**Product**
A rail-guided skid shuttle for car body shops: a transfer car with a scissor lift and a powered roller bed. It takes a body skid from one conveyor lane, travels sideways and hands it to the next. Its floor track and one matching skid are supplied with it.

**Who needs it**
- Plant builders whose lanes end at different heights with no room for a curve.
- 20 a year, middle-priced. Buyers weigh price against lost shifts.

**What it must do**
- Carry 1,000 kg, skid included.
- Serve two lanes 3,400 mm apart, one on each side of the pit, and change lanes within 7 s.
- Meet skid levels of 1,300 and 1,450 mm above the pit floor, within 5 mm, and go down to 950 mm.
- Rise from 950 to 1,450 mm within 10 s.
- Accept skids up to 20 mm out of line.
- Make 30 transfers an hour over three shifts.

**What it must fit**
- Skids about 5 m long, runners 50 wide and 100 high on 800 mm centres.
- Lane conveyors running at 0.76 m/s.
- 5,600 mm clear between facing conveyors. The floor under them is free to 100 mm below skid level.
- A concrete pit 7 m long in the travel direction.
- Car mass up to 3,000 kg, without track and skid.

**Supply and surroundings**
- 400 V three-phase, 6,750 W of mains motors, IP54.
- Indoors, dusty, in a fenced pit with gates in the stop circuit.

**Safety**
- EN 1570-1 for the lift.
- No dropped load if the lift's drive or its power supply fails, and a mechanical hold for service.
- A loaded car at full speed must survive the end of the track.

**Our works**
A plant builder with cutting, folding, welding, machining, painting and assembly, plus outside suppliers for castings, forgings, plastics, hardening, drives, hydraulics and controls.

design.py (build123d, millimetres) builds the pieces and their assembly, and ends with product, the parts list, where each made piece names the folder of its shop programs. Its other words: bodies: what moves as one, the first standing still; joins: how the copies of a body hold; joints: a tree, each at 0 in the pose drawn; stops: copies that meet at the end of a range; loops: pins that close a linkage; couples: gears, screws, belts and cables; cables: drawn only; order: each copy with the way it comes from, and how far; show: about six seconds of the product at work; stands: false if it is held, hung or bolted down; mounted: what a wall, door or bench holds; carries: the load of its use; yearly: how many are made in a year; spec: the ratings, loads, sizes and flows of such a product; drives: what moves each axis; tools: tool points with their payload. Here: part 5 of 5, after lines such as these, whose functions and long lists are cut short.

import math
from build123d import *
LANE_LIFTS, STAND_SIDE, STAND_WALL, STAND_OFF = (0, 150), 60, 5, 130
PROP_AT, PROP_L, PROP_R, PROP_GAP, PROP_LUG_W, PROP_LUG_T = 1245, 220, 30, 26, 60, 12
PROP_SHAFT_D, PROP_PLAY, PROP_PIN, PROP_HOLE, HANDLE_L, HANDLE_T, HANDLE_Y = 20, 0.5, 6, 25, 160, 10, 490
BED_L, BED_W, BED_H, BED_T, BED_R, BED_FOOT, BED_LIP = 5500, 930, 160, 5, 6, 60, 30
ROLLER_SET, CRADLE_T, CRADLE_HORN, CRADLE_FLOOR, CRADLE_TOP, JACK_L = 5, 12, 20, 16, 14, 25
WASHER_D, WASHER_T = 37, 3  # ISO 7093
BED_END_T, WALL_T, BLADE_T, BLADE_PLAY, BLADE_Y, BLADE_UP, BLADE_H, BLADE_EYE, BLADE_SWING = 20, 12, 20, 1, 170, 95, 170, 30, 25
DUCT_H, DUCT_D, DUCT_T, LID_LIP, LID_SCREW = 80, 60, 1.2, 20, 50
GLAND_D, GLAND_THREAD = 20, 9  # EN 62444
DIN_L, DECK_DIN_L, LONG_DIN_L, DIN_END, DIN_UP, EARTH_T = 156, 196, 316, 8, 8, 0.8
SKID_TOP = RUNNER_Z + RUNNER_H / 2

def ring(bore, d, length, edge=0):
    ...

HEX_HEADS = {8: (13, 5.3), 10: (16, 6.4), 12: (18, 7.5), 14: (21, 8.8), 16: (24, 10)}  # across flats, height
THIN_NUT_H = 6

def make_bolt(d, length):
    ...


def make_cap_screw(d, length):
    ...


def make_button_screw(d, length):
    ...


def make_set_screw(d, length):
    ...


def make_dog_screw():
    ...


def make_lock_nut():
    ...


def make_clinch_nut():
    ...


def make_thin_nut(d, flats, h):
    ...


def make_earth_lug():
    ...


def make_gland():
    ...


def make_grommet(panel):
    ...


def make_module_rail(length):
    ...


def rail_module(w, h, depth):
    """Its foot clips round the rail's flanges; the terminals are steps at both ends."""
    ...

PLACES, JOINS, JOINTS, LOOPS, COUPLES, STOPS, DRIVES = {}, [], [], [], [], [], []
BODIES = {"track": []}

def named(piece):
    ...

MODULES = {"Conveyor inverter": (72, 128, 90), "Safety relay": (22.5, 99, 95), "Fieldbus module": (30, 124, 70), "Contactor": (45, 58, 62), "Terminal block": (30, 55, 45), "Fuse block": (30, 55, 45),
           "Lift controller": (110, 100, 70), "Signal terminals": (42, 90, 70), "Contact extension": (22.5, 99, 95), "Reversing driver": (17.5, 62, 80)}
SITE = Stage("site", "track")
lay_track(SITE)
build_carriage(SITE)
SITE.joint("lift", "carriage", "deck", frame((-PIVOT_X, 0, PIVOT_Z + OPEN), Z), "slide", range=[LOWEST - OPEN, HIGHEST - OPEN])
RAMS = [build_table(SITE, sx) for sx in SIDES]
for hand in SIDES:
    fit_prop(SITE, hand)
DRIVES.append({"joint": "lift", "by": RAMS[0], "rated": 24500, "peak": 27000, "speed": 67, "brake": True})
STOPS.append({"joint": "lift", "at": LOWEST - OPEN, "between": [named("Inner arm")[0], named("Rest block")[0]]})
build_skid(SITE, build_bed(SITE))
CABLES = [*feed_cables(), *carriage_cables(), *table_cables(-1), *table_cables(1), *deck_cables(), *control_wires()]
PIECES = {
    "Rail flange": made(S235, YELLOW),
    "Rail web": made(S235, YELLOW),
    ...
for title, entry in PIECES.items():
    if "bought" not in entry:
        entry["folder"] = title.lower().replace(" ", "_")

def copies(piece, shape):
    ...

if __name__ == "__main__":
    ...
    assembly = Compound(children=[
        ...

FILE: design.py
        *copies("Duct grommet", make_grommet(DUCT_T)),  # Duct grommet
        *copies("Frame grommet", make_grommet(DUCT_T + BED_T)),  # Frame grommet
        *copies("Cable gland", make_gland()),  # Cable gland
        *copies("Gland nut", make_thin_nut(GLAND_D, 26, THIN_NUT_H)),  # Gland nut
        *copies("Module rail", make_module_rail(DIN_L)),  # Module rail
        *copies("Deck module rail", make_module_rail(DECK_DIN_L)),  # Deck module rail
        *copies("Long module rail", make_module_rail(LONG_DIN_L)),  # Long module rail
        *copies("Lift controller", rail_module(*MODULES["Lift controller"])),  # Lift controller
        *copies("Signal terminals", rail_module(*MODULES["Signal terminals"])),  # Signal terminals
        *copies("Earth lug", make_earth_lug()),  # Earth lug
        *copies("Toothed lock washer", ring(8.4, 15, EARTH_T)),  # Toothed lock washer
        *copies("Conveyor inverter", rail_module(*MODULES["Conveyor inverter"])),  # Conveyor inverter
        *copies("Safety relay", rail_module(*MODULES["Safety relay"])),  # Safety relay
        *copies("Contact extension", rail_module(*MODULES["Contact extension"])),  # Contact extension
        *copies("Reversing driver", rail_module(*MODULES["Reversing driver"])),  # Reversing driver
        *copies("Fieldbus module", rail_module(*MODULES["Fieldbus module"])),  # Fieldbus module
        *copies("Contactor", rail_module(*MODULES["Contactor"])),  # Contactor
        *copies("Terminal block", rail_module(*MODULES["Terminal block"])),  # Terminal block
        *copies("Fuse block", rail_module(*MODULES["Fuse block"])),  # Fuse block
        *copies("Bolt M8x20", make_bolt(8, 20)),  # Bolt M8x20
        *copies("Bolt M8x40", make_bolt(8, 40)),  # Bolt M8x40
        *copies("Bolt M10x20", make_bolt(10, 20)),  # Bolt M10x20
        *copies("Bolt M12x20", make_bolt(12, 20)),  # Bolt M12x20
        *copies("Bolt M12x25", make_bolt(12, 25)),  # Bolt M12x25
        *copies("Bolt M12x30", make_bolt(12, 30)),  # Bolt M12x30
        *copies("Bolt M12x35", make_bolt(12, 35)),  # Bolt M12x35
        *copies("Bolt M14x30", make_bolt(14, 30)),  # Bolt M14x30
        *copies("Cap screw M5x45", make_cap_screw(5, 45)),  # Cap screw M5x45
        *copies("Cap screw M6x16", make_cap_screw(6, 16)),  # Cap screw M6x16
        *copies("Cap screw M8x10", make_cap_screw(8, 10)),  # Cap screw M8x10
        *copies("Cap screw M8x16", make_cap_screw(8, 16)),  # Cap screw M8x16
        *copies("Cap screw M8x20", make_cap_screw(8, 20)),  # Cap screw M8x20
        *copies("Button screw M5x8", make_button_screw(5, 8)),  # Button screw M5x8
        *copies("Button screw M5x10", make_button_screw(5, 10)),  # Button screw M5x10
        *copies("Button screw M5x20", make_button_screw(5, 20)),  # Button screw M5x20
        *copies("Button screw M5x16", make_button_screw(5, 16)),  # Button screw M5x16
        *copies("Set screw M8x8", make_set_screw(8, 8)),  # Set screw M8x8
        *copies("Set screw M8x10", make_set_screw(8, 10)),  # Set screw M8x10
        *copies("Set screw M8x25", make_set_screw(8, JACK_L)),  # Set screw M8x25
        *copies("Dog point set screw M8x30", make_dog_screw()),  # Dog point set screw M8x30
        *copies("Lid screw", make_button_screw(4.2, 9.5)),  # Lid screw
        *copies("Lock nut M8", make_lock_nut()),  # Lock nut M8
        *copies("Guide nut", make_thin_nut(16, HEX_HEADS[16][0], 8)),  # Guide nut
        *copies("Clinch nut M5", make_clinch_nut()),  # Clinch nut M5
        *copies("Washer M12", ring(13, WASHER_D, WASHER_T)),  # Washer M12
        *copies("Washer M16", ring(17, 30, WASHER_T)),  # Washer M16
        *copies("Spring pin", ring(3.6, PROP_PIN, 2 * PROP_R)),  # Spring pin
    ])

product = {
    "name": "Rail-guided skid shuttle with twin scissor lift and roller bed",
    "yearly": 20,
    "pieces": PIECES,
    "bodies": BODIES,
    "joins": JOINS,
    "joints": JOINTS,
    "loops": LOOPS,
    "couples": COUPLES,
    "stops": STOPS,
    "drives": DRIVES,
    "tools": [{"on": "Skid tie-5", "at": [0, 0, SKID_TOP], "payload_kg": 1000}],
    "cables": CABLES,
    "order": SITE.steps,
    "show": [
        {"move": {"left skid stop": BLADE_SWING}, "seconds": 0.4},
        {"move": {"convey": -900}, "seconds": 1.2},
        {"move": {"convey": 0}, "seconds": 1.2},
        {"move": {"left skid stop": 0}, "seconds": 0.4},
        {"move": {"lift": -190}, "seconds": 0.9},
        {"move": {"travel": -1200}, "seconds": 1.4},
        {"move": {"lift": LANE_LIFTS[1]}, "seconds": 1.1},
    ],
    "carries": [{"on": named("Skid runner"), "newtons": 10000}],
    "stands": False,
    "mounted": [name for piece in ("Rail foot", "Rail anchor", "Floor anchor", "Long floor anchor", "Cable trough", "Floor flag") for name in named(piece)],
    "spec": {"grams": 3120000, "volts": 400, "watts": 6750, "ip": 54},  # the car's 2500 kg is an estimate; track and skid add 620 kg
}
